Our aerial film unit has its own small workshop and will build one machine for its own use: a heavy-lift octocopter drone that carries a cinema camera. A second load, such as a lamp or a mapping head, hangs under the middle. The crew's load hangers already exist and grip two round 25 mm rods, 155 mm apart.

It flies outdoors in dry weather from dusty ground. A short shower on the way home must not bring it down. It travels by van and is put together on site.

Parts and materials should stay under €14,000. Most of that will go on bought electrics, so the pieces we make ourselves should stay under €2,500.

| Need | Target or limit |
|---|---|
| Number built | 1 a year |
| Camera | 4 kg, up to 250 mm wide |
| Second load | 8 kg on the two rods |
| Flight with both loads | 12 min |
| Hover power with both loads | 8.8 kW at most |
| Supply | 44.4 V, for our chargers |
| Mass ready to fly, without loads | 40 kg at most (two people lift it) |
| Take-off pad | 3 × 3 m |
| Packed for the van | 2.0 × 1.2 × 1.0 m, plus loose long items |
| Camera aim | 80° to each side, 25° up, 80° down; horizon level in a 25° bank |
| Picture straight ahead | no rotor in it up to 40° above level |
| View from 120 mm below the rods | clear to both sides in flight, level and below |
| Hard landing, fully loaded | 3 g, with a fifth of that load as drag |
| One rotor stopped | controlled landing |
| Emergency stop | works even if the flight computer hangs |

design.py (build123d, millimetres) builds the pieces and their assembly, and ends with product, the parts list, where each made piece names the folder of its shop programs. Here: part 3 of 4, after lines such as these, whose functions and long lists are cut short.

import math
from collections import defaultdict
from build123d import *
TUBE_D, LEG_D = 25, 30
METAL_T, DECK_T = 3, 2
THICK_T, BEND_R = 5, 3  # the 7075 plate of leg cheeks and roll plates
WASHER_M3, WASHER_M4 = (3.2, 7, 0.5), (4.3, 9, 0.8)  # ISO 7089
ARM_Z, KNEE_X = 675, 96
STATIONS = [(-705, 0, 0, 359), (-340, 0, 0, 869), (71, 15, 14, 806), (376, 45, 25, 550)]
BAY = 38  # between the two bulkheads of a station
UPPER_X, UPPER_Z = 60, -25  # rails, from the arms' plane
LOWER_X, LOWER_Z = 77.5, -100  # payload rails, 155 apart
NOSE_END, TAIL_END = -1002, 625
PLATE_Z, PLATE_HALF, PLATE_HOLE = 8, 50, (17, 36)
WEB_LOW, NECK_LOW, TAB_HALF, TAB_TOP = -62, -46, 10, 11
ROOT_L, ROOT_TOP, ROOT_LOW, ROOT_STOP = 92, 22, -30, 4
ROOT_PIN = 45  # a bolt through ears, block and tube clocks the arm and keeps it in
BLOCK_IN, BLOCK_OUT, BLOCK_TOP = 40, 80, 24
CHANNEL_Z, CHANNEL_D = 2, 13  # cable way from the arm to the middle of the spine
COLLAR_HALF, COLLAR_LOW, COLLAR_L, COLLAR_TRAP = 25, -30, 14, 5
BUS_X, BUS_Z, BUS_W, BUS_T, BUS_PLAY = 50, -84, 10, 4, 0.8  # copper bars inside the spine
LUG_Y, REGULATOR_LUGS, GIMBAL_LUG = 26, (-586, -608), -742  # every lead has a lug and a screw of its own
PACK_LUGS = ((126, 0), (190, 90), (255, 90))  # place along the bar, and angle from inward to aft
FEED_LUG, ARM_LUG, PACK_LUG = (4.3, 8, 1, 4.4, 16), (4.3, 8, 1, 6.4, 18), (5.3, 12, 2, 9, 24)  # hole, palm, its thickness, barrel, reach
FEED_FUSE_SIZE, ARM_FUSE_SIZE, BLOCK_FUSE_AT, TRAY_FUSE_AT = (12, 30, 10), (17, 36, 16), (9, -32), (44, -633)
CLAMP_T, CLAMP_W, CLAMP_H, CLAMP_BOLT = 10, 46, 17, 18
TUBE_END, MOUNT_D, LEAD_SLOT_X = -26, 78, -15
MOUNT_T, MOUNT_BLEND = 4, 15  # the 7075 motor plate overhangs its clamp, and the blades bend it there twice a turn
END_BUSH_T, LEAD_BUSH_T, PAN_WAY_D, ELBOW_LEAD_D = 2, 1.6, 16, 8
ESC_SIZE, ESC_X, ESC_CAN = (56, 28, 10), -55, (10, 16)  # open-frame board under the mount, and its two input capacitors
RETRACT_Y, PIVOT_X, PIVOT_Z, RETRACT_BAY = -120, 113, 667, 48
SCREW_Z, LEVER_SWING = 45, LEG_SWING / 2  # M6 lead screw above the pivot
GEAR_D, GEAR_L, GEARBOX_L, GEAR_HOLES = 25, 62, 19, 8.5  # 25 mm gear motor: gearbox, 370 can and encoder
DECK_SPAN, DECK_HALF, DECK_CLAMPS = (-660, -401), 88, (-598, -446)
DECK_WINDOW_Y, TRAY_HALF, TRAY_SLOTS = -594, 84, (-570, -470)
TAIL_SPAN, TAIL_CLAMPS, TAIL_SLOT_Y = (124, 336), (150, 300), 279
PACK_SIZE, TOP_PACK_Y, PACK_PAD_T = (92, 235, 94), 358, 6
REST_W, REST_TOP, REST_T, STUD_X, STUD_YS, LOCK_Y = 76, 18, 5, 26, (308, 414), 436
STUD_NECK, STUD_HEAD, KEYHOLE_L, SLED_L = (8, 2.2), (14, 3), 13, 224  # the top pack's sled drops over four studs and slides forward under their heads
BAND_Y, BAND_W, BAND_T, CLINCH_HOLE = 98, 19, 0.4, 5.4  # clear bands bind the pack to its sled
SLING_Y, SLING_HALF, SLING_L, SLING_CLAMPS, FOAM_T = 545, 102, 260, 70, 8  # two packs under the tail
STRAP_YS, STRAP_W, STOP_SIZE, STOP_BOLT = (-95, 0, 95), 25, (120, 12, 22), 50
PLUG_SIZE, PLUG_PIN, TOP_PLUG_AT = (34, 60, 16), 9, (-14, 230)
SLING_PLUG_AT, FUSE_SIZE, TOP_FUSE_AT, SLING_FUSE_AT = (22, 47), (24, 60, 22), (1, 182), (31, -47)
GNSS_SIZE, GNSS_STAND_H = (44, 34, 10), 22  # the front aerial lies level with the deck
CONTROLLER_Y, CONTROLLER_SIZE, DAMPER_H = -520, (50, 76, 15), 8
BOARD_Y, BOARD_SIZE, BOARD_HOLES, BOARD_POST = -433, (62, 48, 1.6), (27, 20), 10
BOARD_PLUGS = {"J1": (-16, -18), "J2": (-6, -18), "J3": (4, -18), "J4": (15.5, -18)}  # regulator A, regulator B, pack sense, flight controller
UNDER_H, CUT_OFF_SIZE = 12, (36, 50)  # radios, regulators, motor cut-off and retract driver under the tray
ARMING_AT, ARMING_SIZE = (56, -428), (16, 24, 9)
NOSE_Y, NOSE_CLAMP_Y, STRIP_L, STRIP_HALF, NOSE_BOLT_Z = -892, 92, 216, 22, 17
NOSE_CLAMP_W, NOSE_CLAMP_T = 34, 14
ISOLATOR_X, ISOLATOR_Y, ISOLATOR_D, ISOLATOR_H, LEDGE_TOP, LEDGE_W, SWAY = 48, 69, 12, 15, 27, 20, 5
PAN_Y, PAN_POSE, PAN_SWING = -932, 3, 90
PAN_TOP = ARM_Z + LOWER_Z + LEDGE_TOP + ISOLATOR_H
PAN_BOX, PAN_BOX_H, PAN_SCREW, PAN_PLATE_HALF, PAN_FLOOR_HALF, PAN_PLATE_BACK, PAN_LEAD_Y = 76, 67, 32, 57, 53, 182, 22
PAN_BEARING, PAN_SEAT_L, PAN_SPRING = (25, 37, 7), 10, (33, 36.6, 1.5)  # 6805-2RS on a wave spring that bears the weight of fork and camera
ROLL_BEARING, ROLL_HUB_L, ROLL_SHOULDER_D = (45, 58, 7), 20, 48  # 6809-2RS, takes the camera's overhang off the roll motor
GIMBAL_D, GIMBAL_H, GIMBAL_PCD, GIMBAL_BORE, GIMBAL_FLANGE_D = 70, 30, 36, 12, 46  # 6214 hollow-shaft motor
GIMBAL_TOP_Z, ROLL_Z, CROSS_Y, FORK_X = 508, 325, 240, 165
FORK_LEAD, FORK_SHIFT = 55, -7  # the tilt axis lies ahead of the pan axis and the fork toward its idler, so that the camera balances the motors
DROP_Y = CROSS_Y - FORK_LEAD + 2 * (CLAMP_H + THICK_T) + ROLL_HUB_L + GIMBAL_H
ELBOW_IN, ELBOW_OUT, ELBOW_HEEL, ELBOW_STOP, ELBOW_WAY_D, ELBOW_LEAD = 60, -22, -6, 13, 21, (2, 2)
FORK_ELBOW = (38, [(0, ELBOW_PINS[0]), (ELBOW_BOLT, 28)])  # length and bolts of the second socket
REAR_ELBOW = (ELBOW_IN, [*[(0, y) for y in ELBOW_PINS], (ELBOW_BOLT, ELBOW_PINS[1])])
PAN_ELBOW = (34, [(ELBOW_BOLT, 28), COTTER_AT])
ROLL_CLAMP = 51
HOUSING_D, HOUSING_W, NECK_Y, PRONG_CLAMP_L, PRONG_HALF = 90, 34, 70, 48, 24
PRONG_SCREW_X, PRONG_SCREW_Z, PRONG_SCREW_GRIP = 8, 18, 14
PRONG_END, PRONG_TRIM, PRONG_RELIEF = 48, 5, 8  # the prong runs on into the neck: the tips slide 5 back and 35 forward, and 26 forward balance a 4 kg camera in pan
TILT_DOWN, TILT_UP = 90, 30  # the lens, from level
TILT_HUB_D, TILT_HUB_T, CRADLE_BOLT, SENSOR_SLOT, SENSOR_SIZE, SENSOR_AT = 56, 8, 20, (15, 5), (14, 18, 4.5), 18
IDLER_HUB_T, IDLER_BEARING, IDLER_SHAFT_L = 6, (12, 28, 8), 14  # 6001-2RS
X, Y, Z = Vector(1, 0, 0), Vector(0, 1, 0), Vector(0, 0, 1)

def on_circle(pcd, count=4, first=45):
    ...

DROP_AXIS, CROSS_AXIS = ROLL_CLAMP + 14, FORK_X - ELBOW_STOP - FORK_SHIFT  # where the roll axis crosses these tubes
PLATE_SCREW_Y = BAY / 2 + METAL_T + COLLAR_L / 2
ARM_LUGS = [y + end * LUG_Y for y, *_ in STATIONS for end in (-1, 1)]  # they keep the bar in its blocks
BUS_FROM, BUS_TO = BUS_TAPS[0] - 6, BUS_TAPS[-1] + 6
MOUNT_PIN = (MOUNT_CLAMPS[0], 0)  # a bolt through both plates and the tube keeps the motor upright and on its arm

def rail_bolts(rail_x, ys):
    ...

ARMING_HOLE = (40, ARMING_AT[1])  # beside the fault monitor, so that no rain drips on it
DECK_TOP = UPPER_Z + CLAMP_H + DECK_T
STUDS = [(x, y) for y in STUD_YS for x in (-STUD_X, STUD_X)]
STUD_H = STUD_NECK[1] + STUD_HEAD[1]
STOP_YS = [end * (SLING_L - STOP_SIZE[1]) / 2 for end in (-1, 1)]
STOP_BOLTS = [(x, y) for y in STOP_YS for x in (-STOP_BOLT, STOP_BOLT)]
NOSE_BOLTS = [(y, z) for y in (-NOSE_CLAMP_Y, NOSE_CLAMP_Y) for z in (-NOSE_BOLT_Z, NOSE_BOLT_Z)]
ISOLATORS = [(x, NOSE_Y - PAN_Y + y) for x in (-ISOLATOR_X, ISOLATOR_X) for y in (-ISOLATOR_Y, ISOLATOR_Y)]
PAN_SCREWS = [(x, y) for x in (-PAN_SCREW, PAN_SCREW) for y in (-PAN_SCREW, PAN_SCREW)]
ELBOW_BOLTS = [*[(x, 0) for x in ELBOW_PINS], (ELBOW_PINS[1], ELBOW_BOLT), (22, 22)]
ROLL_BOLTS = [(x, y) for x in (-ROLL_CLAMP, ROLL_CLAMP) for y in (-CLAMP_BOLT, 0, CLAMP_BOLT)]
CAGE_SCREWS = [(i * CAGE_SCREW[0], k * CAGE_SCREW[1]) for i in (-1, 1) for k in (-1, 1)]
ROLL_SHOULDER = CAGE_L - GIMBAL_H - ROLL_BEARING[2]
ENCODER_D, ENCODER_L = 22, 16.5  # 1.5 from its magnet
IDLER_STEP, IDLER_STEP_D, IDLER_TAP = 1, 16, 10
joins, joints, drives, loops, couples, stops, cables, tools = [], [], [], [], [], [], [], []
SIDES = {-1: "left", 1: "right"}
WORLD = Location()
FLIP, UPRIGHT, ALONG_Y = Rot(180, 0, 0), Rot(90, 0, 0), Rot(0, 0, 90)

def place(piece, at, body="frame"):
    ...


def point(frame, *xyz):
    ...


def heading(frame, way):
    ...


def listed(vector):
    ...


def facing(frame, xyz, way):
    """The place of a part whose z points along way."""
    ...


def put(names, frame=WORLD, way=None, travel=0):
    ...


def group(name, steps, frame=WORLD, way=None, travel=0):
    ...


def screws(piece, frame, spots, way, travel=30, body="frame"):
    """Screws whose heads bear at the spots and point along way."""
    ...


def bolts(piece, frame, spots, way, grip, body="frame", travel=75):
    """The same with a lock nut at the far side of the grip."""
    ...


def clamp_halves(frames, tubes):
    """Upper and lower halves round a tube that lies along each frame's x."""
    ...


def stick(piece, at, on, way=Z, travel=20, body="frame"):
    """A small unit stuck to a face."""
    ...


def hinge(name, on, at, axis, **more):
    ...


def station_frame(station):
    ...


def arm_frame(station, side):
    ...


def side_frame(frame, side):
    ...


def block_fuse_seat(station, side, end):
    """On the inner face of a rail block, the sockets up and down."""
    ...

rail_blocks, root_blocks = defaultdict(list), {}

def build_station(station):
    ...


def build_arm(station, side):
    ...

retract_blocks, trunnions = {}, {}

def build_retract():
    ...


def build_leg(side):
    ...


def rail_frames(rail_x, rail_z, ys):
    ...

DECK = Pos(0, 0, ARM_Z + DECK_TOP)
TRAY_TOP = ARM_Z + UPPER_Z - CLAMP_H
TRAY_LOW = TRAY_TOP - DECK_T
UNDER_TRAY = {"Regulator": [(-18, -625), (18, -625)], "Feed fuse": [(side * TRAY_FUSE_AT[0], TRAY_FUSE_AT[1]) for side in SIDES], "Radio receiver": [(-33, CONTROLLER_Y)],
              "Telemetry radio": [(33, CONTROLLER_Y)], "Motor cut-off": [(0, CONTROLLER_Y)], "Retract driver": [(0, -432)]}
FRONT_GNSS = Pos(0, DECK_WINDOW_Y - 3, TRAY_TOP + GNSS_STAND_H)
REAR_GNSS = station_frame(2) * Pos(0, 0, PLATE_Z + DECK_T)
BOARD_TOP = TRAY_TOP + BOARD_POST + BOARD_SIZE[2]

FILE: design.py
def build_decks(rails):
    tray = place("Avionics tray", Pos(0, 0, TRAY_LOW))
    stand, step = stick("GNSS stand", FRONT_GNSS * Pos(0, 0, -GNSS_STAND_H), tray)
    steps = [put(tray), step, stick("GNSS receiver", FRONT_GNSS, stand)[1]]
    controller = place("Flight controller", Pos(0, CONTROLLER_Y, TRAY_TOP + DAMPER_H))
    for x in (-18, 18):
        for y in (-30, 30):
            damper, step = stick("Gel damper", Pos(x, CONTROLLER_Y + y, TRAY_TOP), tray)
            joins.append([damper, controller, "glue"])
            steps.append(step)
    steps += [put(controller, WORLD, Z, 20), stick("Board carrier", Pos(0, BOARD_Y, TRAY_TOP), tray)[1], put(place("Fault monitor board", Pos(0, BOARD_Y, TRAY_TOP + BOARD_POST)), WORLD, Z, 20)]
    steps += screws("Tapping screw", WORLD, [(i * BOARD_HOLES[0], BOARD_Y + k * BOARD_HOLES[1], BOARD_TOP) for i in SIDES for k in SIDES], Z)
    steps += [stick(piece, Pos(x, y, TRAY_LOW) * FLIP, tray, -Z)[1] for piece, spots in UNDER_TRAY.items() for x, y in spots]
    upper, lower = clamp_halves(rail_frames(UPPER_X, UPPER_Z, DECK_CLAMPS + TAIL_CLAMPS), [*rails.values()] * 4)
    order = [put(upper, WORLD, Z, 30), put(lower, WORLD, -Z, 30), *group("avionics", steps, WORLD, -Z, 120)]
    front, tail = (place(piece, DECK * Pos(0, 0, -DECK_T)) for piece in ("Front deck", "Tail deck"))
    order += [put([front, tail], WORLD, Z, 100), *bolts("Clamp bolt M3x45", DECK, rail_bolts(UPPER_X, DECK_CLAMPS), Z, 2 * (CLAMP_H + DECK_T))]
    order += bolts("Clamp bolt M3x45", DECK, rail_bolts(UPPER_X, TAIL_CLAMPS), Z, 2 * CLAMP_H + DECK_T)
    order += [stick("Arming switch", DECK * Pos(*ARMING_AT, 0), front)[1], stick("Pack plug", PLUG_SEATS[0], tail)[1], stick("Pack fuse", FUSE_SEATS[0], tail, -Z)[1]]
    for station, piece in enumerate(("Station plate", "Station plate", "Swept station plate", "Tail station plate")):
        frame = station_frame(station) * Pos(0, 0, PLATE_Z)
        order += [put(place(piece, frame), frame, Z, 40), *screws("Tapping screw", frame, [(i * UPPER_X, k * PLATE_SCREW_Y, DECK_T) for i in SIDES for k in SIDES], Z)]
    top = Pos(0, 0, ARM_Z + REST_TOP)
    order += [stick("GNSS receiver", REAR_GNSS, "Swept station plate-1")[1], put(place("Pack rest", Pos(0, 0, ARM_Z)), WORLD, Z, 50), *screws("Pack stud", top, STUDS, Z)]
    for y, under, piece in zip(STUD_YS, (DECK_TOP - DECK_T, PLATE_Z), ("Stud screw M4x40", "Stud screw M4x25")):
        order += screws(piece, top, [(side * STUD_X, y, STUD_H) for side in SIDES], Z, 50)
        for fastener, z in (("Washer M4", under), ("Lock nut M4", under - WASHER_M4[2])):
            order += screws(fastener, WORLD, [(side * STUD_X, y, ARM_Z + z) for side in SIDES], -Z, 130)
    return order


LUG_Z = ARM_Z + BUS_Z


def lug_seat(pole, y, aft=0):
    """Under a bus bar, x along the lug's barrel."""
    return Pos(pole * BUS_X, y, LUG_Z) * Rot(0, 0, 90 + (90 - aft) * pole) * FLIP


def build_bus():
    """Plus on the right, minus on the left."""
    order = [put([place("Bus bar", Pos(side * BUS_X, BUS_FROM, LUG_Z)) for side in SIDES], WORLD, Y, 1450)]
    for piece, sizes, spots, fastener in (("Arm lug", ARM_LUG, [(y, 0) for y in ARM_LUGS], "Terminal screw M4x6, nylon patch"),
                                          ("Feed lug", FEED_LUG, [(y, 0) for y in (*REGULATOR_LUGS, GIMBAL_LUG)], "Terminal screw M4x6, nylon patch"),
                                          ("Pack lug", PACK_LUG, PACK_LUGS, "Terminal bolt M5x16")):
        order.append(put([place(piece, lug_seat(side, *spot)) for side in SIDES for spot in spots], WORLD, -Z, 50))
        order += screws(fastener, WORLD, [(side * BUS_X, y, LUG_Z - sizes[2]) for side in SIDES for y, _ in spots], -Z, 60)
    return order + screws("Lock nut M5", WORLD, [(side * BUS_X, y, LUG_Z + BUS_T) for side in SIDES for y, _ in PACK_LUGS], Z, 15)


SLED = Pos(0, TOP_PACK_Y, ARM_Z + REST_TOP)
SLING = Pos(0, SLING_Y, ARM_Z + LOWER_Z - CLAMP_H - METAL_T)
PACK_SEATS = [SLED * Pos(0, 0, DECK_T + PACK_PAD_T), *[SLING * Pos(side * (PACK_SIZE[0] + 1) / 2, 0, -FOAM_T - PACK_SIZE[2]) * Rot(0, 0, 180) for side in SIDES]]
PLUG_SEATS = [DECK * Pos(*TOP_PLUG_AT, 0), *[SLING * Pos(side * SLING_PLUG_AT[0], SLING_PLUG_AT[1], METAL_T) for side in SIDES]]
FUSE_SEATS = [DECK * Pos(*TOP_FUSE_AT, -DECK_T) * FLIP, *[SLING * Pos(side * SLING_FUSE_AT[0], SLING_FUSE_AT[1], METAL_T) for side in SIDES]]


def rail_caps(rails, y, way):
    caps = [place("Rail cap", facing(WORLD, (side * LOWER_X, y + 8 * way.Y, ARM_Z + LOWER_Z), -way)) for side in SIDES]
    joins.extend([cap, rails[side], "glue"] for cap, side in zip(caps, SIDES))
    return put(caps, WORLD, way, 30)


def build_packs(rails):
    clamps = [place("Tray clamp", frame) for frame in rail_frames(LOWER_X, LOWER_Z, (SLING_Y - SLING_CLAMPS, SLING_Y + SLING_CLAMPS))]
    joins.extend([clamp, rail, "clamp"] for clamp, rail in zip(clamps, [*rails.values()] * 2))
    order = [put(clamps[:2], WORLD, Y, 170), put(clamps[2:], WORLD, Y, 30), rail_caps(rails, NOSE_END, -Y), rail_caps(rails, TAIL_END, Y)]
    tray = place("Battery tray", SLING)
    fittings = [stick(piece, seat, tray)[1] for piece, seats in (("Pack plug", PLUG_SEATS), ("Pack fuse", FUSE_SEATS)) for seat in seats[1:]]
    fittings.append(put([place("Pack stop", SLING * Pos(0, y, -STOP_SIZE[2])) for y in STOP_YS], WORLD, -Z, 30))
    fittings += bolts("Bolt M3x30", SLING * Pos(0, 0, -STOP_SIZE[2]), STOP_BOLTS, -Z, STOP_SIZE[2] + METAL_T)
    order += [*group("battery tray", [put(tray), *fittings], WORLD, -Z, 60), *bolts("Clamp bolt M3x45", SLING, rail_bolts(LOWER_X, (-SLING_CLAMPS, SLING_CLAMPS)), -Z, 2 * CLAMP_H + METAL_T)]
    order.append(stick("Pack foam", SLING * Pos(0, 0, -FOAM_T), tray, -Z, 30)[1])
    top, *slung = ([place("Battery sleeve", seat), place("Battery cells", seat)] for seat in PACK_SEATS)
    straps = [place("Pack strap", SLING * Pos(0, y, (METAL_T - FOAM_T - PACK_SIZE[2]) / 2)) for y in STRAP_YS]
    joins.extend([strap, pack[0], "tie"] for strap in straps for pack in slung)  # each strap doubles back through its ring onto 250 mm of hook and loop
    return order + [put(pack, WORLD, -Z, 110) for pack in slung] + [{"put": straps, "in_place": "tied"}] + build_top_pack(top)


def build_top_pack(pack):
    """The pack stays on its sled; with the thumb screw out, both slide back and lift off."""
    sled, nut = place("Pack sled", SLED), place("Clinch nut M4", SLED * Pos(0, LOCK_Y - TOP_PACK_Y, DECK_T))
    bands = [place("Pack band", PACK_SEATS[0] * Pos(0, y, 0)) for y in (-BAND_Y, BAND_Y)]
    joins.extend([[nut, sled, "press"], *[[band, other, "tie"] for band in bands for other in (pack[0], sled)]])
    steps = [put(sled), put(nut, WORLD, Z, 10), stick("Sled foam", SLED * Pos(0, 0, DECK_T), sled)[1], put(pack, WORLD, Z, 20), {"put": bands, "in_place": "tied"}]
    built, way_in = group("top pack", steps)
    way_in["path"] = [[0, KEYHOLE_L, 0], [0, 0, 110]]
    return [built, way_in, *screws("Thumb screw M4x10, nylon patch", WORLD, [(0, LOCK_Y, ARM_Z + REST_TOP - REST_T)], -Z, 20)]


def build_nose(rails):
    order = []
    for side in SIDES:
        frame = side_frame(Pos(0, NOSE_Y, ARM_Z + LOWER_Z), side) * Pos(LOWER_X, 0, 0)
        clamps = [place("Nose clamp", frame * Pos(0, y, 0)) for y in (-NOSE_CLAMP_Y, NOSE_CLAMP_Y)]
        joins.extend([clamp, rails[side], "clamp"] for clamp in clamps)
        inner, outer = (place(piece, frame * Location(Plane((end * NOSE_CLAMP_W / 2, 0, 0), x_dir=Y * end, z_dir=X * end))) for piece, end in (("Inner nose strip", -1), ("Outer nose strip", 1)))
        steps = [put(outer), put(clamps, frame, -X, 40), put(inner, frame, -X, 30)]
        steps += bolts("Clamp bolt M3x45", frame, [(NOSE_CLAMP_W / 2 + METAL_T, y, z) for y, z in NOSE_BOLTS], X, NOSE_CLAMP_W + 2 * METAL_T)
        spots = [(ISOLATOR_X - LOWER_X, y, LEDGE_TOP) for y in (-ISOLATOR_Y, ISOLATOR_Y)]
        steps += [put([place("Gimbal isolator", frame * Pos(*spot)) for spot in spots], frame, Z, 20), *screws("Screw M3x8, nylon patch", frame, [Vector(s) - Z * METAL_T for s in spots], -Z, 60)]
        order += group(f"{SIDES[side]} nose rail", steps, WORLD, -Y, 240)
    return order


PAN_PLATE = Pos(0, PAN_Y, PAN_TOP + METAL_T)
PAN = Pos(0, PAN_Y, 0) * Rot(0, 0, PAN_POSE)
FORK = PAN * Pos(FORK_SHIFT, -FORK_LEAD, ROLL_Z)
NOSE_UNITS = {"Gimbal controller": (3, 118), "Gimbal regulator": (20, 160), "Gimbal plug": (-24, 160), "Lead plug": (38, 76)}


def gimbal_motor(seat, fixed_body, joint, limits, rated=1):
    """The stator's face is the seat's z = 0."""
    pair = [place("Gimbal motor stator", seat, fixed_body), place("Gimbal motor rotor", seat, joint)]
    hinge(joint, fixed_body, seat.position, heading(seat, Z), range=limits)
    drives.append({"joint": joint, "by": pair, "rated": rated, "peak": 3, "speed": 120})
    return pair


def motor_screws(frame, z, way, body, piece="Screw M3x8, nylon patch", travel=30):
    return screws(piece, frame, [(x, y, z) for x, y in on_circle(GIMBAL_PCD)], way, travel, body)


ELBOWS = {"Elbow": ("Corner plate", FORK_ELBOW, "glue"), "Rear elbow": ("Rear corner plate", REAR_ELBOW, "glue"), "Pan elbow": ("Pan corner plate", PAN_ELBOW, "clamp")}


def elbow(piece, frame, tubes, body, heads=Z):
    """An elbow for tubes that leave along the frame's x and y, and the steps that bolt its plates on through them."""
    plate, (_, holes), second = ELBOWS[piece]
    block = place(piece, frame * Rot(0, 0, -45), body)
    joins.extend([[block, tubes[0], "glue"], [block, tubes[1], second]])
    plates = [put(place(plate, frame * Pos(0, 0, z), body), frame, way, 10) for z, way in ((CLAMP_H, Z), (-CLAMP_H - DECK_T, -Z))]
    return block, plates + bolts("Clamp bolt M3x45", frame, [Vector(spot) + heads * (CLAMP_H + DECK_T) for spot in (*ELBOW_BOLTS, *holes)], heads, 2 * (CLAMP_H + DECK_T), body)


def build_prong(side, prong):
    drum = FORK * Location(Plane((side * (FORK_X + HOUSING_W / 2), 0, 0), x_dir=Z * side, z_dir=-X * side))
    front = FORK * Pos(side * FORK_X, NECK_Y, 0)
    housing, clamp = place("Tilt housing" if side > 0 else "Idler housing", drum, "roll"), place("Prong clamp", front, "roll")
    inserts = [place("Insert M3", facing(front, (x, 0, PRONG_SCREW_Z), Y), "roll") for x in (-PRONG_SCREW_X, PRONG_SCREW_X)]
    joins.extend([[clamp, prong, "clamp"], *[[insert, housing, "press"] for insert in inserts]])  # the knurled inserts are melted in
    steps, face = [put(housing), put(inserts, front, Y, 15)], drum * Pos(0, 0, HOUSING_W)
    if side > 0:
        steps += [put(gimbal_motor(face * Pos(0, 0, -GIMBAL_H), "roll", "tilt", [-TILT_DOWN, TILT_UP]), drum, Z, 40), *motor_screws(drum, 0, -Z, "roll")]
        hub = place("Tilt hub", face, "tilt")
        steps += [put(hub, drum, Z, 20), *motor_screws(face, TILT_HUB_T, Z, "tilt", "Hub screw M3x14, thread lock")]
        steps.append(stick("Camera sensor", face * Pos(0, -SENSOR_AT, TILT_HUB_T - SENSOR_SLOT[1]), hub, heading(drum, Z), body="tilt")[1])
        tools.append({"on": hub, "at": listed(point(face, 0, 0, TILT_HUB_T)), "payload_kg": CAMERA_KG / 2})
    else:
        seat = face * Pos(0, 0, -IDLER_BEARING[2])
        hub, outer, inner = place("Idler hub", face * Pos(0, 0, IDLER_STEP), "idler"), place("Idler bearing outer", seat, "roll"), place("Idler bearing inner", seat, "idler")
        clip, magnet = place("Idler clip", seat * Pos(0, 0, -1.2), "idler"), place("Encoder magnet", face * Pos(0, 0, IDLER_STEP - IDLER_SHAFT_L - 3), "idler")
        encoder = place("Idler encoder", drum, "roll")
        joins.extend([[outer, housing, "glue"], [encoder, housing, "glue"], [magnet, hub, "glue"], [clip, hub, "snap"]])
        steps += [*group("idler", [put(hub), put([outer, inner], drum, -Z, 20), put(clip, drum, -X, 30), put(magnet, drum, -Z, 10)], drum, Z, 30), put(encoder, drum, -Z, 30)]
        hinge("idler", "roll", face.position, heading(drum, Z))  # idles until a camera's cradle joins it to the tilt hub
        tools.append({"on": hub, "at": listed(point(face, 0, 0, IDLER_STEP + IDLER_HUB_T)), "payload_kg": CAMERA_KG / 2})
    steps += [put(clamp, front, Y, 20), *screws("Housing screw M3x20, nylon patch", front, [(x, PRONG_SCREW_GRIP, PRONG_SCREW_Z) for x in (-PRONG_SCREW_X, PRONG_SCREW_X)], Y, 60, "roll")]
    steps += bolts("Prong bolt M3x40", front, [(side * HOUSING_W / 2, PRONG_CLAMP_L / 2, -PRONG_SCREW_Z)], X * side, HOUSING_W, "roll")
    return group(f"{SIDES[side]} prong tip", steps, front, -Y, 80)


CAMERA_KG, RAIL_LOAD_KG = 4, 8  # the tail's packs balance the camera, so they go on before it and come off after it

def build_gimbal():
    top = Pos(0, PAN_Y, PAN_TOP)
    down, floor = top * FLIP, top * Pos(0, 0, -PAN_BOX_H)
    plate = place("Pan plate", top)
    steps = [put(plate), put(gimbal_motor(down, "frame", "pan", [-PAN_SWING, PAN_SWING]), top, -Z, 40), *motor_screws(PAN_PLATE, 0, Z, "frame")]
    flange = down * Pos(0, 0, GIMBAL_H)
    shaft, housing = place("Pan shaft", flange, "pan"), place("Pan housing", floor)
    race = floor * Pos(0, 0, PAN_SPRING[2])
    outer, inner = place("Pan bearing outer", race), place("Pan bearing inner", race, "pan")
    joins.append([inner, shaft, "glue"])
    steps += [put(shaft, top, -Z, 20), put(place("Pan stop", flange * Pos(0, 0, METAL_T), "pan"), top, -Z, 80)]
    steps += [*motor_screws(flange, METAL_T + DECK_T, Z, "pan", "Screw M3x10, nylon patch", 80), put(housing, top, -Z, 100), *screws("Tapping screw", PAN_PLATE, PAN_SCREWS, Z)]
    steps += [put([outer, inner], top, -Z, 50), put(place("Pan wave spring", floor), top, -Z, 50), put(place("Pan floor", floor * Pos(0, 0, -DECK_T)), top, -Z, 50)]
    steps += [*screws("Tapping screw", floor * Pos(0, 0, -DECK_T), PAN_SCREWS, -Z, 50), stick("Cable ring", PAN_PLATE, plate)[1]]
    joins.append([lining := place("Pan plate bush", facing(PAN_PLATE, (0, 0, LEAD_BUSH_T), -Z)), plate, "glue"])
    steps += [put(lining, top, Z, 20), *[stick(piece, PAN_PLATE * Pos(*spot, 0), plate)[1] for piece, spot in NOSE_UNITS.items()]]
    steps.append(stick("Gimbal capacitor", PAN_PLATE * Pos(0, NOSE_UNITS["Gimbal controller"][1], 10), "Gimbal controller-1")[1])  # its two legs are soldered to the supply pads
    order = group("pan head", steps, WORLD, -Y, 280) + screws("Screw M3x8, nylon patch", PAN_PLATE, ISOLATORS, Z)

    back = PAN * Location(Plane((0, DROP_Y - CLAMP_H - THICK_T, ROLL_Z), x_dir=Z, z_dir=-Y))  # the roll stator's face
    hub_face, race, long_screw = back * Pos(0, 0, GIMBAL_H + ROLL_HUB_L) * Rot(0, 0, -90), back * Pos(0, 0, GIMBAL_H + ROLL_SHOULDER), "Screw M3x10, nylon patch"
    steps = [put(gimbal_motor(back, "pan", "roll", [-30, 30])), put(place("Roll plate", back * Pos(0, 0, -THICK_T), "pan"), back, -Z, 20), *motor_screws(back, -THICK_T, -Z, "pan", long_screw)]
    cage, hub = place("Roll cage", back, "pan"), place("Roll hub", back * Pos(0, 0, GIMBAL_H), "roll")
    outer, inner = place("Roll bearing outer", race, "pan"), place("Roll bearing inner", race, "roll")
    joins.extend([[outer, cage, "glue"], [inner, hub, "glue"]])
    steps += [put(cage, back, Z, 60), *screws(long_screw, back * Pos(0, 0, -THICK_T), CAGE_SCREWS, -Z, body="pan"), put(hub, back, Z, 30), put([outer, inner], back, Z, 20)]
    steps += [put(place("Roll plate", hub_face, "roll"), back, Z, 20), *motor_screws(hub_face, THICK_T, Z, "roll", "Hub screw M3x30, thread lock", 40)]
    drop = place("Drop tube", back * Pos(-DROP_AXIS, 0, -THICK_T - CLAMP_H) * UPRIGHT, "pan")
    cross = place("Cross tube", FORK * Pos(ELBOW_STOP - FORK_X, CROSS_Y, 0), "roll")
    for frame, tube_name, body in ((back * FLIP, drop, "pan"), (hub_face, cross, "roll")):
        saddles = [place("Roll saddle", frame * Pos(x, 0, THICK_T + CLAMP_H), body) for x in (-ROLL_CLAMP, ROLL_CLAMP)]
        lining = place("Lead bush", frame * Pos(0, 0, THICK_T + CLAMP_H - TUBE_D / 2 - LEAD_BUSH_T), body)
        joins.extend([other, tube_name, "glue"] for other in (*saddles, lining))
        steps += group(f"{body} tube", [put(tube_name), put(saddles[0], frame, -X, 150), put(saddles[1], frame, X, 200), put(lining, frame, -Z, 10)], frame, Z, 30)
        for piece, z in (("Washer M3", 0), ("Clamp bolt M3x45", WASHER_M3[2])):
            steps += screws(piece, frame, [(x, y, THICK_T + 2 * CLAMP_H + z) for x, y in ROLL_BOLTS], Z, 50, body)
        steps += screws("Lock nut M3", frame, ROLL_BOLTS, -Z, 10, body)
    joins.append([bush := place("Drop tube bush", PAN * Pos(0, DROP_Y, ROLL_Z - DROP_AXIS - END_BUSH_T), "pan"), drop, "glue"])
    steps.append(put(bush, PAN, -Z, 20))
    for side in SIDES:
        prong = place("Prong", FORK * Pos(side * FORK_X, PRONG_END, 0) * ALONG_Y, "roll")
        corner = FORK * Location(Plane((side * FORK_X, CROSS_Y, 0), x_dir=-X * side, z_dir=Z * side))
        block, closing = elbow("Elbow", corner, (cross, prong), "roll", Z * side)
        steps += [put(block, PAN, X * side, ELBOW_IN), put(prong, PAN, -Y, ELBOW_IN), *closing, *build_prong(side, prong)]
    lining = place("Corner bush", facing(FORK, (ELBOW_LEAD[0] - FORK_X, CROSS_Y - ELBOW_LEAD[1], CLAMP_H + DECK_T + LEAD_BUSH_T), -Z), "roll")
    joins.append([lining, "Corner plate-2", "glue"])
    steps.append(put(lining, FORK, Z, 20))
    pan_tube = place("Pan tube", PAN * Pos(0, ELBOW_STOP, GIMBAL_TOP_Z) * ALONG_Y, "pan")
    block, closing = elbow("Rear elbow", PAN * Location(Plane((0, DROP_Y, GIMBAL_TOP_Z), x_dir=-Y, z_dir=X)), (pan_tube, drop), "pan")
    steps += [put(block, PAN, Z, ELBOW_IN), put(pan_tube, PAN, -Y, ELBOW_IN), *closing]
    block, closing = elbow("Pan elbow", PAN * Location(Plane((0, 0, GIMBAL_TOP_Z), x_dir=Y, z_dir=X)), (pan_tube, shaft), "pan")
    return order + group("fork", [*steps, put(block, PAN, -Y, ELBOW_IN)], WORLD, -Z, 100) + closing


def build_aircraft():
    stations = [build_station(station) for station in range(len(STATIONS))]
    upper = {side: place("Upper rail", Pos(side * UPPER_X, STATIONS[0][0] - BAY / 2 - METAL_T - COLLAR_L, ARM_Z + UPPER_Z) * ALONG_Y) for side in SIDES}
    lower = {side: place("Lower rail", Pos(side * LOWER_X, NOSE_END, ARM_Z + LOWER_Z) * ALONG_Y) for side in SIDES}
    order = [*group("station 4", stations[3]), put(upper.values(), WORLD, -Y, 100), *group("station 3", stations[2], WORLD, -Y, 920), *group("retract", build_retract(), WORLD, -Y, 700)]
    order += group("station 2", stations[1], WORLD, -Y, 460) + group("station 1", stations[0], WORLD, -Y, 100)
    for side in SIDES:
        joins.extend([[retract_blocks[side], upper[side], "clamp"], *[[block, rails[side], "clamp"] for block in rail_blocks[side] for rails in (upper, lower)]])
        tools.append({"on": lower[side], "at": [side * LOWER_X, 150, ARM_Z + LOWER_Z - TUBE_D / 2], "payload_kg": RAIL_LOAD_KG / 2})
    order += [*build_decks(upper), put(lower.values(), WORLD, -Y, 1420), *build_bus(), *build_leg(-1), *build_leg(1)]
    arms = [build_arm(station, side) for station in range(len(STATIONS)) for side in SIDES]
    order += [step for steps, _ in arms for step in steps] + build_nose(lower) + build_gimbal() + build_packs(lower)
    return order + [step for _, last in arms for step in last]


# Wiring
RED, DARK, ORANGE, CREAM = "red rubber", "black rubber", "#d98f74 rubber", "#d8c8a4 rubber"
PACK_LEAD, ARM_LEAD, PHASE_LEAD, GIMBAL_LEAD, SIGNAL_LEAD = 8, 4, 3, 3, 2  # 6, 12 and 14 AWG silicone wire; multi-core leads and 18 AWG feeds
POLES = {1: RED, -1: DARK}
LOOM_X, POWER_LANE, SIGNAL_LANE = 24, (4, 4.6), (3, 8.6)  # through the clips; in an arm, clear of its two pins
GIMBAL_LANE_R, SHAFT_LANE_R, BUSH_LANE_R = 6.5, 3.5, 2.5  # in the gimbal's tubes, between their pins; in the pan motor; on the roll axis
CONTROLLER_Z, UNDER_Z, LOOM_Z = TRAY_TOP + DAMPER_H + CONTROLLER_SIZE[2] / 2, TRAY_LOW - UNDER_H / 2, ARM_Z + WEB_LOW - 6
LOOM_WAY = [(LOOM_X, STATIONS[1][0] - 32), (LOOM_X, STATIONS[1][0] + 32), (52, STATIONS[1][0] + 90), (52, STATIONS[2][0] - 100), (LOOM_X, STATIONS[2][0] - 40)]  # under a rail, past the retract


def lead(d, finish, *way):
    """A cable along straight runs with rounded corners; a body's name among the corners says what carries those that follow."""
    body, corners = "frame", []
    for item in way:
        if isinstance(item, str):
            body = item
        else:
            corners.append((body, Vector(item)))
    runs = [(b - a).normalized() for (_, a), (_, b) in zip(corners, corners[1:])]
    through = [(*corners[0], runs[0])]
    for (body, corner), before, after in zip(corners[1:], runs, runs[1:]):
        reach = max(3.1 * d * math.tan(math.radians(before.get_angle(after) / 2)), 1)
        through += [(body, corner - before * reach, before), (body, corner + after * reach, after)]
    through.append((*corners[-1], runs[-1]))
    cables.append({"d": d, "finish": finish, "through": [[body, listed(at), listed(run)] for body, at, run in through]})


def two_leads(d, finish, aside, *way):
    """A lead with a black one laid beside it: its return, or a motor's encoder lead."""
    lead(d, finish, *way)
    beside = [item if isinstance(item, str) else Vector(item) + Vector(aside) for item in way]
    for end, inner in ((0, 1), (-1, -2)):
        run = (beside[end] - beside[inner]).normalized()
        beside[end] -= run * run.dot(Vector(aside))
    lead(SIGNAL_LEAD, DARK, *beside)


def into_lug(sizes, pole, y, straight, aft=0):
    *_, barrel, reach = sizes
    return [point(lug_seat(pole, y, aft), x, 0, barrel / 2) for x in (reach + straight, reach)]


def from_fuse(seat, size, end, straight, across=0):
    """Out of the socket at one end of a fuse holder."""
    return [point(seat, across, end * (size[1] / 2 + y), size[2] / 2) for y in (0, straight)]


def from_controller(x, end, z, up=0):
    """Out of the flight controller's front (-1) or rear (1) and down through the tray's slot to height z."""
    slot = TRAY_SLOTS[end > 0]
    return [(x, CONTROLLER_Y + end * CONTROLLER_SIZE[1] / 2, CONTROLLER_Z + up), (x, slot, CONTROLLER_Z + up), (x, slot, z)]


def from_board(plug, z=None, shift=0):
    """Out of a plug of the fault monitor, and down through the tray's rear slot to height z."""
    x, y = BOARD_PLUGS[plug][0] + shift, BOARD_Y + BOARD_PLUGS[plug][1]
    top = BOARD_TOP + 18
    return [(x, y, BOARD_TOP), (x, y, top), (x, TRAY_SLOTS[1] + 3, top)] + [(x, TRAY_SLOTS[1] + 3, z)] * bool(z)


def wire_arm(station, side):
    """Minus goes straight to its lug, plus through a fuse; the signal comes from the motor cut-off."""
    y, _, root, reach = STATIONS[station]
    arm, fuse = arm_frame(station, side), block_fuse_seat(station, -1, side)
    mount, socket, low, pin = arm * Pos(reach, 0, 0), ESC_X + ESC_SIZE[0] / 2, -CLAMP_H - DECK_T - ESC_SIZE[2] / 2, MOUNT_PIN[0]
    for slot, past in ((-3.3, -7), (0, 7), (3.3, 10.3)):
        lead(PHASE_LEAD, DARK, *[point(mount, LEAD_SLOT_X, *spot) for spot in ((slot, CLAMP_H + MOUNT_T), (slot, CLAMP_H - 2), (past, 6), (past, low))], point(mount, socket, past, low))
    (across, up), top, level = POWER_LANE, from_fuse(fuse, ARM_FUSE_SIZE, 1, 0, 4)[0], ARM_Z + CHANNEL_Z
    for pole, finish in POLES.items():
        lug, inward = into_lug(ARM_LUG, pole, y + LUG_Y * pole * side, 6), y + 2.6 * pole * side
        onward = [*[(BLOCK_IN, inward, level)] * (side > 0), (top.X, top.Y + 2, level), top] if pole > 0 else [(-3, inward, level), (-3, y - 8 * side, lug[0].Z + 9), *lug]
        lead(ARM_LEAD, finish, point(mount, socket, 2.6 * pole, low), point(mount, -9, 2.6 * pole, low), point(mount, -9, 2.6 * pole, 1), point(mount, pin + 10, across * pole, up),
             point(arm, root + ROOT_PIN - 10, across * pole, up), point(arm, 0, 2.6 * pole, CHANNEL_Z), *onward)
        if pole > 0:
            foot = from_fuse(fuse, ARM_FUSE_SIZE, -1, 0)[0]
            lead(ARM_LEAD, finish, foot, (foot.X, foot.Y, lug[0].Z), *lug)
    end, row = 1 if station else -1, max(station - 1, 0)
    x, edge, z = side * (14 - 4.5 * row), CONTROLLER_Y + end * CUT_OFF_SIZE[1] / 2, LOOM_Z - 2.5 * row
    way = [*(LOOM_WAY if station > 1 else [(LOOM_X, y - 32 * end)]), (LOOM_X, y + 13 * end)]
    lead(SIGNAL_LEAD, DARK, (x, edge, UNDER_Z - 2), (x, edge + 8 * end, UNDER_Z - 2), (x, edge + 8 * end, z), *[(side * across, along, z) for across, along in way], (12 * side, y, ARM_Z + 6),
         point(arm, 0, 0, 6), point(arm, root + ROOT_L, *SIGNAL_LANE), point(mount, pin + 10, *SIGNAL_LANE), point(mount, -40, 0, 5.8), point(mount, -4, 0, 5.8),
         point(mount, -4, 0, low - 2), point(mount, socket, 0, low - 2))


def wire_packs():
    """Each pack to its plug; from there minus goes straight to its lug, plus through a fuse."""
    half, plug_half = PACK_SIZE[1] / 2 - 1, PLUG_SIZE[1] / 2
    plug, top, lug_y = point(PLUG_SEATS[0], 0, 0, PLUG_SIZE[2] / 2), PACK_SEATS[0].position.Z + PACK_SIZE[2] - 18, PACK_LUGS[0][0]
    for pole, finish in POLES.items():
        pin, drop = plug + X * PLUG_PIN * pole, plug.Y + plug_half + 25
        lead(PACK_LEAD, finish, (7 * pole, TOP_PACK_Y - half, top), (7 * pole, TOP_PACK_Y - half - 20, top), pin - Y * (plug_half + 48), pin - Y * plug_half)
        if pole > 0:
            onward = [(pin.X, drop, pin.Z - 50), (pin.X, drop - 38, pin.Z - 50), *reversed(from_fuse(FUSE_SEATS[0], FUSE_SIZE, -1, 14))]
        else:
            onward = [(pin.X, drop, pin.Z - 62), *into_lug(PACK_LUG, pole, lug_y, 30)]
        lead(PACK_LEAD, finish, pin + Y * plug_half, (pin.X, drop, pin.Z), *onward)
    lead(PACK_LEAD, RED, *from_fuse(FUSE_SEATS[0], FUSE_SIZE, 1, 26), *into_lug(PACK_LUG, 1, lug_y, 25))
    for side, pack, plug_seat, fuse in zip(SIDES, PACK_SEATS[1:], PLUG_SEATS[1:], FUSE_SEATS[1:]):
        for pole, finish in POLES.items():
            start, pin = point(pack, -7 * pole * side, -half, 55), point(plug_seat, PLUG_PIN * pole * side, 0, PLUG_SIZE[2] / 2)
            lead(PACK_LEAD, finish, start, start + Y * 34, (pin.X, start.Y + 34, pin.Z), pin + Y * plug_half)
            lug_y, aft = PACK_LUGS[2 if pole == side else 1]
            lug, station = into_lug(PACK_LUG, pole, lug_y, 12, aft), STATIONS[-1][0]
            if pole > 0:
                lead(PACK_LEAD, finish, pin - Y * plug_half, from_fuse(fuse, FUSE_SIZE, 1, 0)[0])
                lead(PACK_LEAD, finish, *from_fuse(fuse, FUSE_SIZE, -1, 20), (pin.X, station + 40, pin.Z + 11), (pin.X, station - 32, pin.Z + 11), *lug)
            else:
                lead(PACK_LEAD, finish, pin - Y * plug_half, (pin.X, station - 16, pin.Z), (lug[0].X, lug[0].Y + 28, pin.Z), *lug)


def wire_avionics():
    low, beside, cut_off = LOOM_Z + 4, (2.5, 0, 0), CUT_OFF_SIZE[1] / 2
    left, right = UNDER_TRAY["Regulator"]
    for side, (x, y), spot, lug_y in zip(SIDES, (left, right), UNDER_TRAY["Feed fuse"], reversed(REGULATOR_LUGS)):
        fuse, plus, minus = Pos(*spot, TRAY_LOW) * FLIP, x + 7 * side, x - 7 * side
        socket, corner = from_fuse(fuse, FEED_FUSE_SIZE, -1, 8)
        lead(SIGNAL_LEAD, RED, socket, corner, corner - Z * 24, *into_lug(FEED_LUG, 1, lug_y, 20))
        lead(SIGNAL_LEAD, RED, *from_fuse(fuse, FEED_FUSE_SIZE, 1, 8), (plus, y - 31, UNDER_Z), (plus, y - 22, UNDER_Z))
        lead(SIGNAL_LEAD, DARK, (minus, y - 22, UNDER_Z), (minus, y - 31, UNDER_Z), (minus, y - 31, LUG_Z + 6), *into_lug(FEED_LUG, -1, lug_y, 20))
    for (x, y), socket, plug, z in ((left, -10, "J1", low), (right, -10, "J2", low), (left, 6, "J3", low + 3)):
        two_leads(SIGNAL_LEAD, RED, beside, *from_board(plug, z, -1.25), (x + socket, CONTROLLER_Y + 20, z), (x + socket, y + 32, z), (x + socket, y + 32, UNDER_Z + 2), (x + socket, y + 22, UNDER_Z + 2))
    lead(SIGNAL_LEAD, DARK, *from_board("J4"), *reversed(from_controller(BOARD_PLUGS["J4"][0] - 4, 1, 0)[:2]))
    two_leads(SIGNAL_LEAD, RED, beside, *from_controller(right[0] - 5, -1, UNDER_Z), (right[0] - 5, right[1] + 22, UNDER_Z))
    x, y = left
    two_leads(SIGNAL_LEAD, RED, beside, (x - 5, y + 22, UNDER_Z), (x - 5, y + 42, UNDER_Z), (-10, CONTROLLER_Y - cut_off - 12, UNDER_Z), (-10, CONTROLLER_Y - cut_off, UNDER_Z))
    two_leads(SIGNAL_LEAD, RED, beside, *[(right[0] - 11, along, UNDER_Z) for along in (right[1] + 22, CONTROLLER_Y - cut_off)])
    lead(SIGNAL_LEAD, DARK, *from_controller(8, 1, UNDER_Z + 2, up=-3), (8, CONTROLLER_Y + cut_off, UNDER_Z + 2))
    (x, y), top = ARMING_AT, ARM_Z + DECK_TOP + 6
    lead(SIGNAL_LEAD, DARK, (x - ARMING_SIZE[0] / 2, y, top), (*ARMING_HOLE, top), (*ARMING_HOLE, top - 15), (28, y - 8, top - 15), (28, TRAY_SLOTS[1], top - 15),
         (28, TRAY_SLOTS[1], UNDER_Z + 2), (13, CONTROLLER_Y + cut_off + 12, UNDER_Z + 2), (13, CONTROLLER_Y + cut_off, UNDER_Z + 2))
    socket, z, hole = point(REAR_GNSS, -PLATE_HOLE[0], GNSS_SIZE[1] / 2, GNSS_SIZE[2] / 2), LOOM_Z - 7.5, point(REAR_GNSS, -PLATE_HOLE[0], PLATE_HOLE[1], GNSS_SIZE[2] / 2)
    lead(SIGNAL_LEAD, DARK, *from_controller(-22, 1, z), *[(-across, along, z) for across, along in LOOM_WAY], (-LOOM_X, socket.Y, z), (hole.X, hole.Y, z), hole, socket)
    socket, start = point(FRONT_GNSS, 5, GNSS_SIZE[1] / 2, GNSS_SIZE[2] / 2), Vector(from_controller(5, -1, 0, up=3)[0])
    lead(SIGNAL_LEAD, DARK, start, start - Y * 6, socket + Y * 6, socket)
    for piece in ("Radio receiver", "Telemetry radio"):
        x, y = UNDER_TRAY[piece][0]
        lead(SIGNAL_LEAD, DARK, *from_controller(2 * x / 3, -1, UNDER_Z), (x, y - 22, UNDER_Z))
    (x, y), (source_x, source_y) = UNDER_TRAY["Retract driver"][0], right
    lead(SIGNAL_LEAD, DARK, *from_controller(-11, 1, UNDER_Z), (-11, y - 15, UNDER_Z))
    two_leads(SIGNAL_LEAD, RED, beside, (source_x + 5, source_y + 22, UNDER_Z), (source_x + 5, source_y + 32, UNDER_Z), (source_x + 5, source_y + 32, low), (17, source_y + 60, low),
              (17, y - 25, low), (17, y - 25, UNDER_Z), (17, y - 15, UNDER_Z))
    for side in SIDES:
        behind, motor_z, lane = RETRACT_Y + 42, PIVOT_Z + SCREW_Z + 3, LOOM_X + 2.5
        run = [(lane, y + 34), (lane, STATIONS[1][0] + 32), (48, STATIONS[1][0] + 90), (48, RETRACT_Y - 20), (8, behind)]
        two_leads(SIGNAL_LEAD, RED, (1.5 * side, -1.5, -1.5), (11 * side, y + 15, UNDER_Z), (11 * side, y + 34, UNDER_Z), *[(side * across, along, LOOM_Z) for across, along in run],
                  (8 * side, behind, motor_z), (8 * side, RETRACT_Y + GEAR_D / 2 - 0.6, motor_z))


def wire_gimbal():
    def nose(*spots):
        return [point(PAN_PLATE, *spot) for spot in spots]

    def hung(*spots):
        return [point(PAN, *spot) for spot in spots]

    def fork(*spots):
        return [point(FORK, *spot) for spot in spots]

    def trunk(k, angle):
        """From the controller round the cable ring, down the pan axis and along the tubes to just above the roll axis."""
        (dx, dy), (u, v) = on_circle(2 * SHAFT_LANE_R, 6, 15)[k], on_circle(2 * GIMBAL_LANE_R, 1, angle)[0]
        loop = nose((3.2 * k - 30, box_y - 15, 5), (3.2 * k - 30, 84, 5), (3.2 * k - 56, 46, 20 + k), (3.2 * k - 48, 16, 22 + k), (dx, dy, 22 + k), (dx, dy, -20))
        return [*loop, "pan", *hung((dx, dy, PAN_TOP - GIMBAL_H - 8), (u, v, GIMBAL_TOP_Z + 25), (u, v, GIMBAL_TOP_Z + v), (u, DROP_Y + v, GIMBAL_TOP_Z + v), (u, DROP_Y + v, ROLL_Z + 40))]

    def to_cross_tube(k, angle, side, aft, up):
        """On along the roll axis, and into a lane of the cross tube."""
        (u, v), y = on_circle(2 * BUSH_LANE_R, 1, angle)[0], CROSS_Y - FORK_LEAD + aft
        return [*trunk(k, angle), *hung((u, DROP_Y + v, ROLL_Z - v), (u, stator, ROLL_Z - v)), "roll", *hung((u, y, ROLL_Z - v), (side * 40, y, ROLL_Z + up))]

    back, stator, (x, y), (box_x, box_y) = PAN_PLATE_BACK + 10, DROP_Y - CLAMP_H - THICK_T, NOSE_UNITS["Gimbal regulator"], NOSE_UNITS["Gimbal controller"]
    fuse, opening = block_fuse_seat(0, 1, -1), ARM_Z + UPPER_Z
    lead(SIGNAL_LEAD, RED, *from_fuse(fuse, FEED_FUSE_SIZE, -1, 24), *into_lug(FEED_LUG, 1, GIMBAL_LUG, 12))
    socket, corner = from_fuse(fuse, FEED_FUSE_SIZE, 1, 9)
    lead(SIGNAL_LEAD, RED, socket, corner, (6, corner.Y, corner.Z), (6, corner.Y, opening), (6, PAN_Y + back, opening), *nose((x + 8, back, 7), (x + 8, y + 17, 7)))
    lead(SIGNAL_LEAD, DARK, *nose((x - 8, y + 17, 7), (x - 8, back, 7)), *into_lug(FEED_LUG, -1, GIMBAL_LUG, 20))
    plug_x, plug_y = NOSE_UNITS["Gimbal plug"]
    lead(SIGNAL_LEAD, DARK, *from_controller(-5, -1, LOOM_Z - 3), *nose((-LOOM_X - 2, back + 60, -16), (-LOOM_X - 2, back, -16), (plug_x - 9, back, 6), (plug_x - 9, plug_y + 14, 6)))
    link_x, link_y = NOSE_UNITS["Lead plug"]
    lead(GIMBAL_LEAD, ORANGE, *nose((plug_x - 17, plug_y, 7), (-58, plug_y - 4, 8), (-76, 122, 12), (-72, 76, 14), (-34, 48, 12), (link_x - 6, 44, 8), (link_x, link_y - 7, 5)))
    lead(GIMBAL_LEAD, DARK, *nose((link_x, link_y + 7, 5), (link_x, box_y - 15, 5)))
    lead(GIMBAL_LEAD, CREAM, *nose((x + 21, y, 8), (54, y - 4, 9), (78, 116, 13), (76, 66, 15), (34, 34, 15), (-30, 34, 15), (-62, 62, 12), (-58, box_y, 6), (box_x - 38, box_y, 5)))
    two_leads(GIMBAL_LEAD, DARK, (2.5, 0, 0), *nose((4, box_y - 15, 5), (4, 80, 5), (0, 44, 5), (0, PAN_LEAD_Y, 14), (0, PAN_LEAD_Y, -METAL_T)))
    for k, angle, side, d, finish in ((0, 30, 1, GIMBAL_LEAD, ORANGE), (3, 210, -1, SIGNAL_LEAD, DARK)):  # roll motor and its encoder
        under = ROLL_Z - DROP_AXIS - 16
        lead(d, finish, *trunk(k, angle), *hung((side * 5, DROP_Y, under), (side * 29, DROP_Y, under), (side * 29, DROP_Y, ROLL_Z - 8), (side * 29, stator, ROLL_Z - 8)))
    for k, angle, up, d, finish in ((5, 315, 4, GIMBAL_LEAD, ORANGE), (4, 240, 7, SIGNAL_LEAD, DARK)):  # tilt motor and its encoder
        lead(d, finish, *to_cross_tube(k, angle, 1, -3.5, up), *fork((FORK_X + 3.5, CROSS_Y - 3.5, up), (FORK_X + 7, NECK_Y, up - 5), (FORK_X + 7, GIMBAL_D / 2, up - 5)))
    floor, slot = FORK_X + HOUSING_W / 2 - 2.7, FORK_X - HOUSING_W / 2 - TILT_HUB_T + SENSOR_SLOT[1] / 2
    lead(SIGNAL_LEAD, DARK, *to_cross_tube(1, 60, 1, 3, -4), *fork((FORK_X + 4, CROSS_Y + 3, -4), (FORK_X + 10, NECK_Y, 0), (FORK_X + 10, PRONG_END - 2, 0), (floor, PRONG_END - 10, 0), (floor, 0, 0)),
         "tilt", *fork((slot, 0, 0), (slot, SENSOR_SIZE[1] / 2 - SENSOR_AT, 0)))
    outside = [(0.5, CROSS_Y - 3.5, 3.5), (2.5, CROSS_Y - 1.5, 29), (20, CROSS_Y + 12, 29), (2, CROSS_Y + 32, 24), (-20, CROSS_Y + 12, 22), (-3, CROSS_Y - 42, 22), (-3, 145, 17),
               (-4, 122, 28), (-6, 50, 30), (-6, 26, 56), (-6, 0, 56), (-6, 0, ENCODER_D / 2)]
    lead(GIMBAL_LEAD, CREAM, *to_cross_tube(2, 135, -1, -3.5, 3.5), *fork(*[(dx - FORK_X, along, dz) for dx, along, dz in outside]))


def wire_aircraft():
    for station in range(len(STATIONS)):
        for side in SIDES:
            wire_arm(station, side)
    wire_packs()
    wire_avionics()
    wire_gimbal()


BLUE, BLACK, BRIGHT, ANODISED, BLUE_ANODISED = "#4a7ccc plastic", "black plastic", "aluminium", "#18181a anodised", "#4a7ccc anodised"
MOTOR = "brushless outrunner motor 6020, 170 rpm/V, 44.4 V, 45 A continuous, 3 kW peak, with two 688-2RS bearings"
GIMBAL_MOTOR = "hollow-shaft brushless gimbal motor 6214, 24 V, with magnetic encoder and two ball bearings"
GEAR_MOTOR = "gear motor 25 mm, 12 V, 300 rpm, 0.1 N m, with encoder"
THRUST_RACE = "thrust ball bearing F8-16M, 8 x 16 x 5"
ROLL_RACE = "deep groove ball bearing 6809-2RS, 45 x 58 x 7"
PACK = "LiPo battery 12S 44.4 V 16 Ah with protection board and thermistor"
TUBE_METAL, PLATE_METAL, LAMINATE, FILAMENT = "aluminium 7075-T6", "aluminium 5052-H32", "phenolic laminate", "PETG"


def made(material, finish, *names):
    return {name: {"folder": name.lower().replace(" ", "_"), "material": material, "finish": finish} for name in names}


def bought(name, finish, grams, material="ABS", **more):
    return {"bought": name, "finish": finish, "grams": grams, "material": material, **more}


def tapped(d, pitch, spots, z0, z1):
    return [{"male": False, "d": d, "pitch": pitch, "from": [x, y, z0], "to": [x, y, z1]} for x, y in spots]
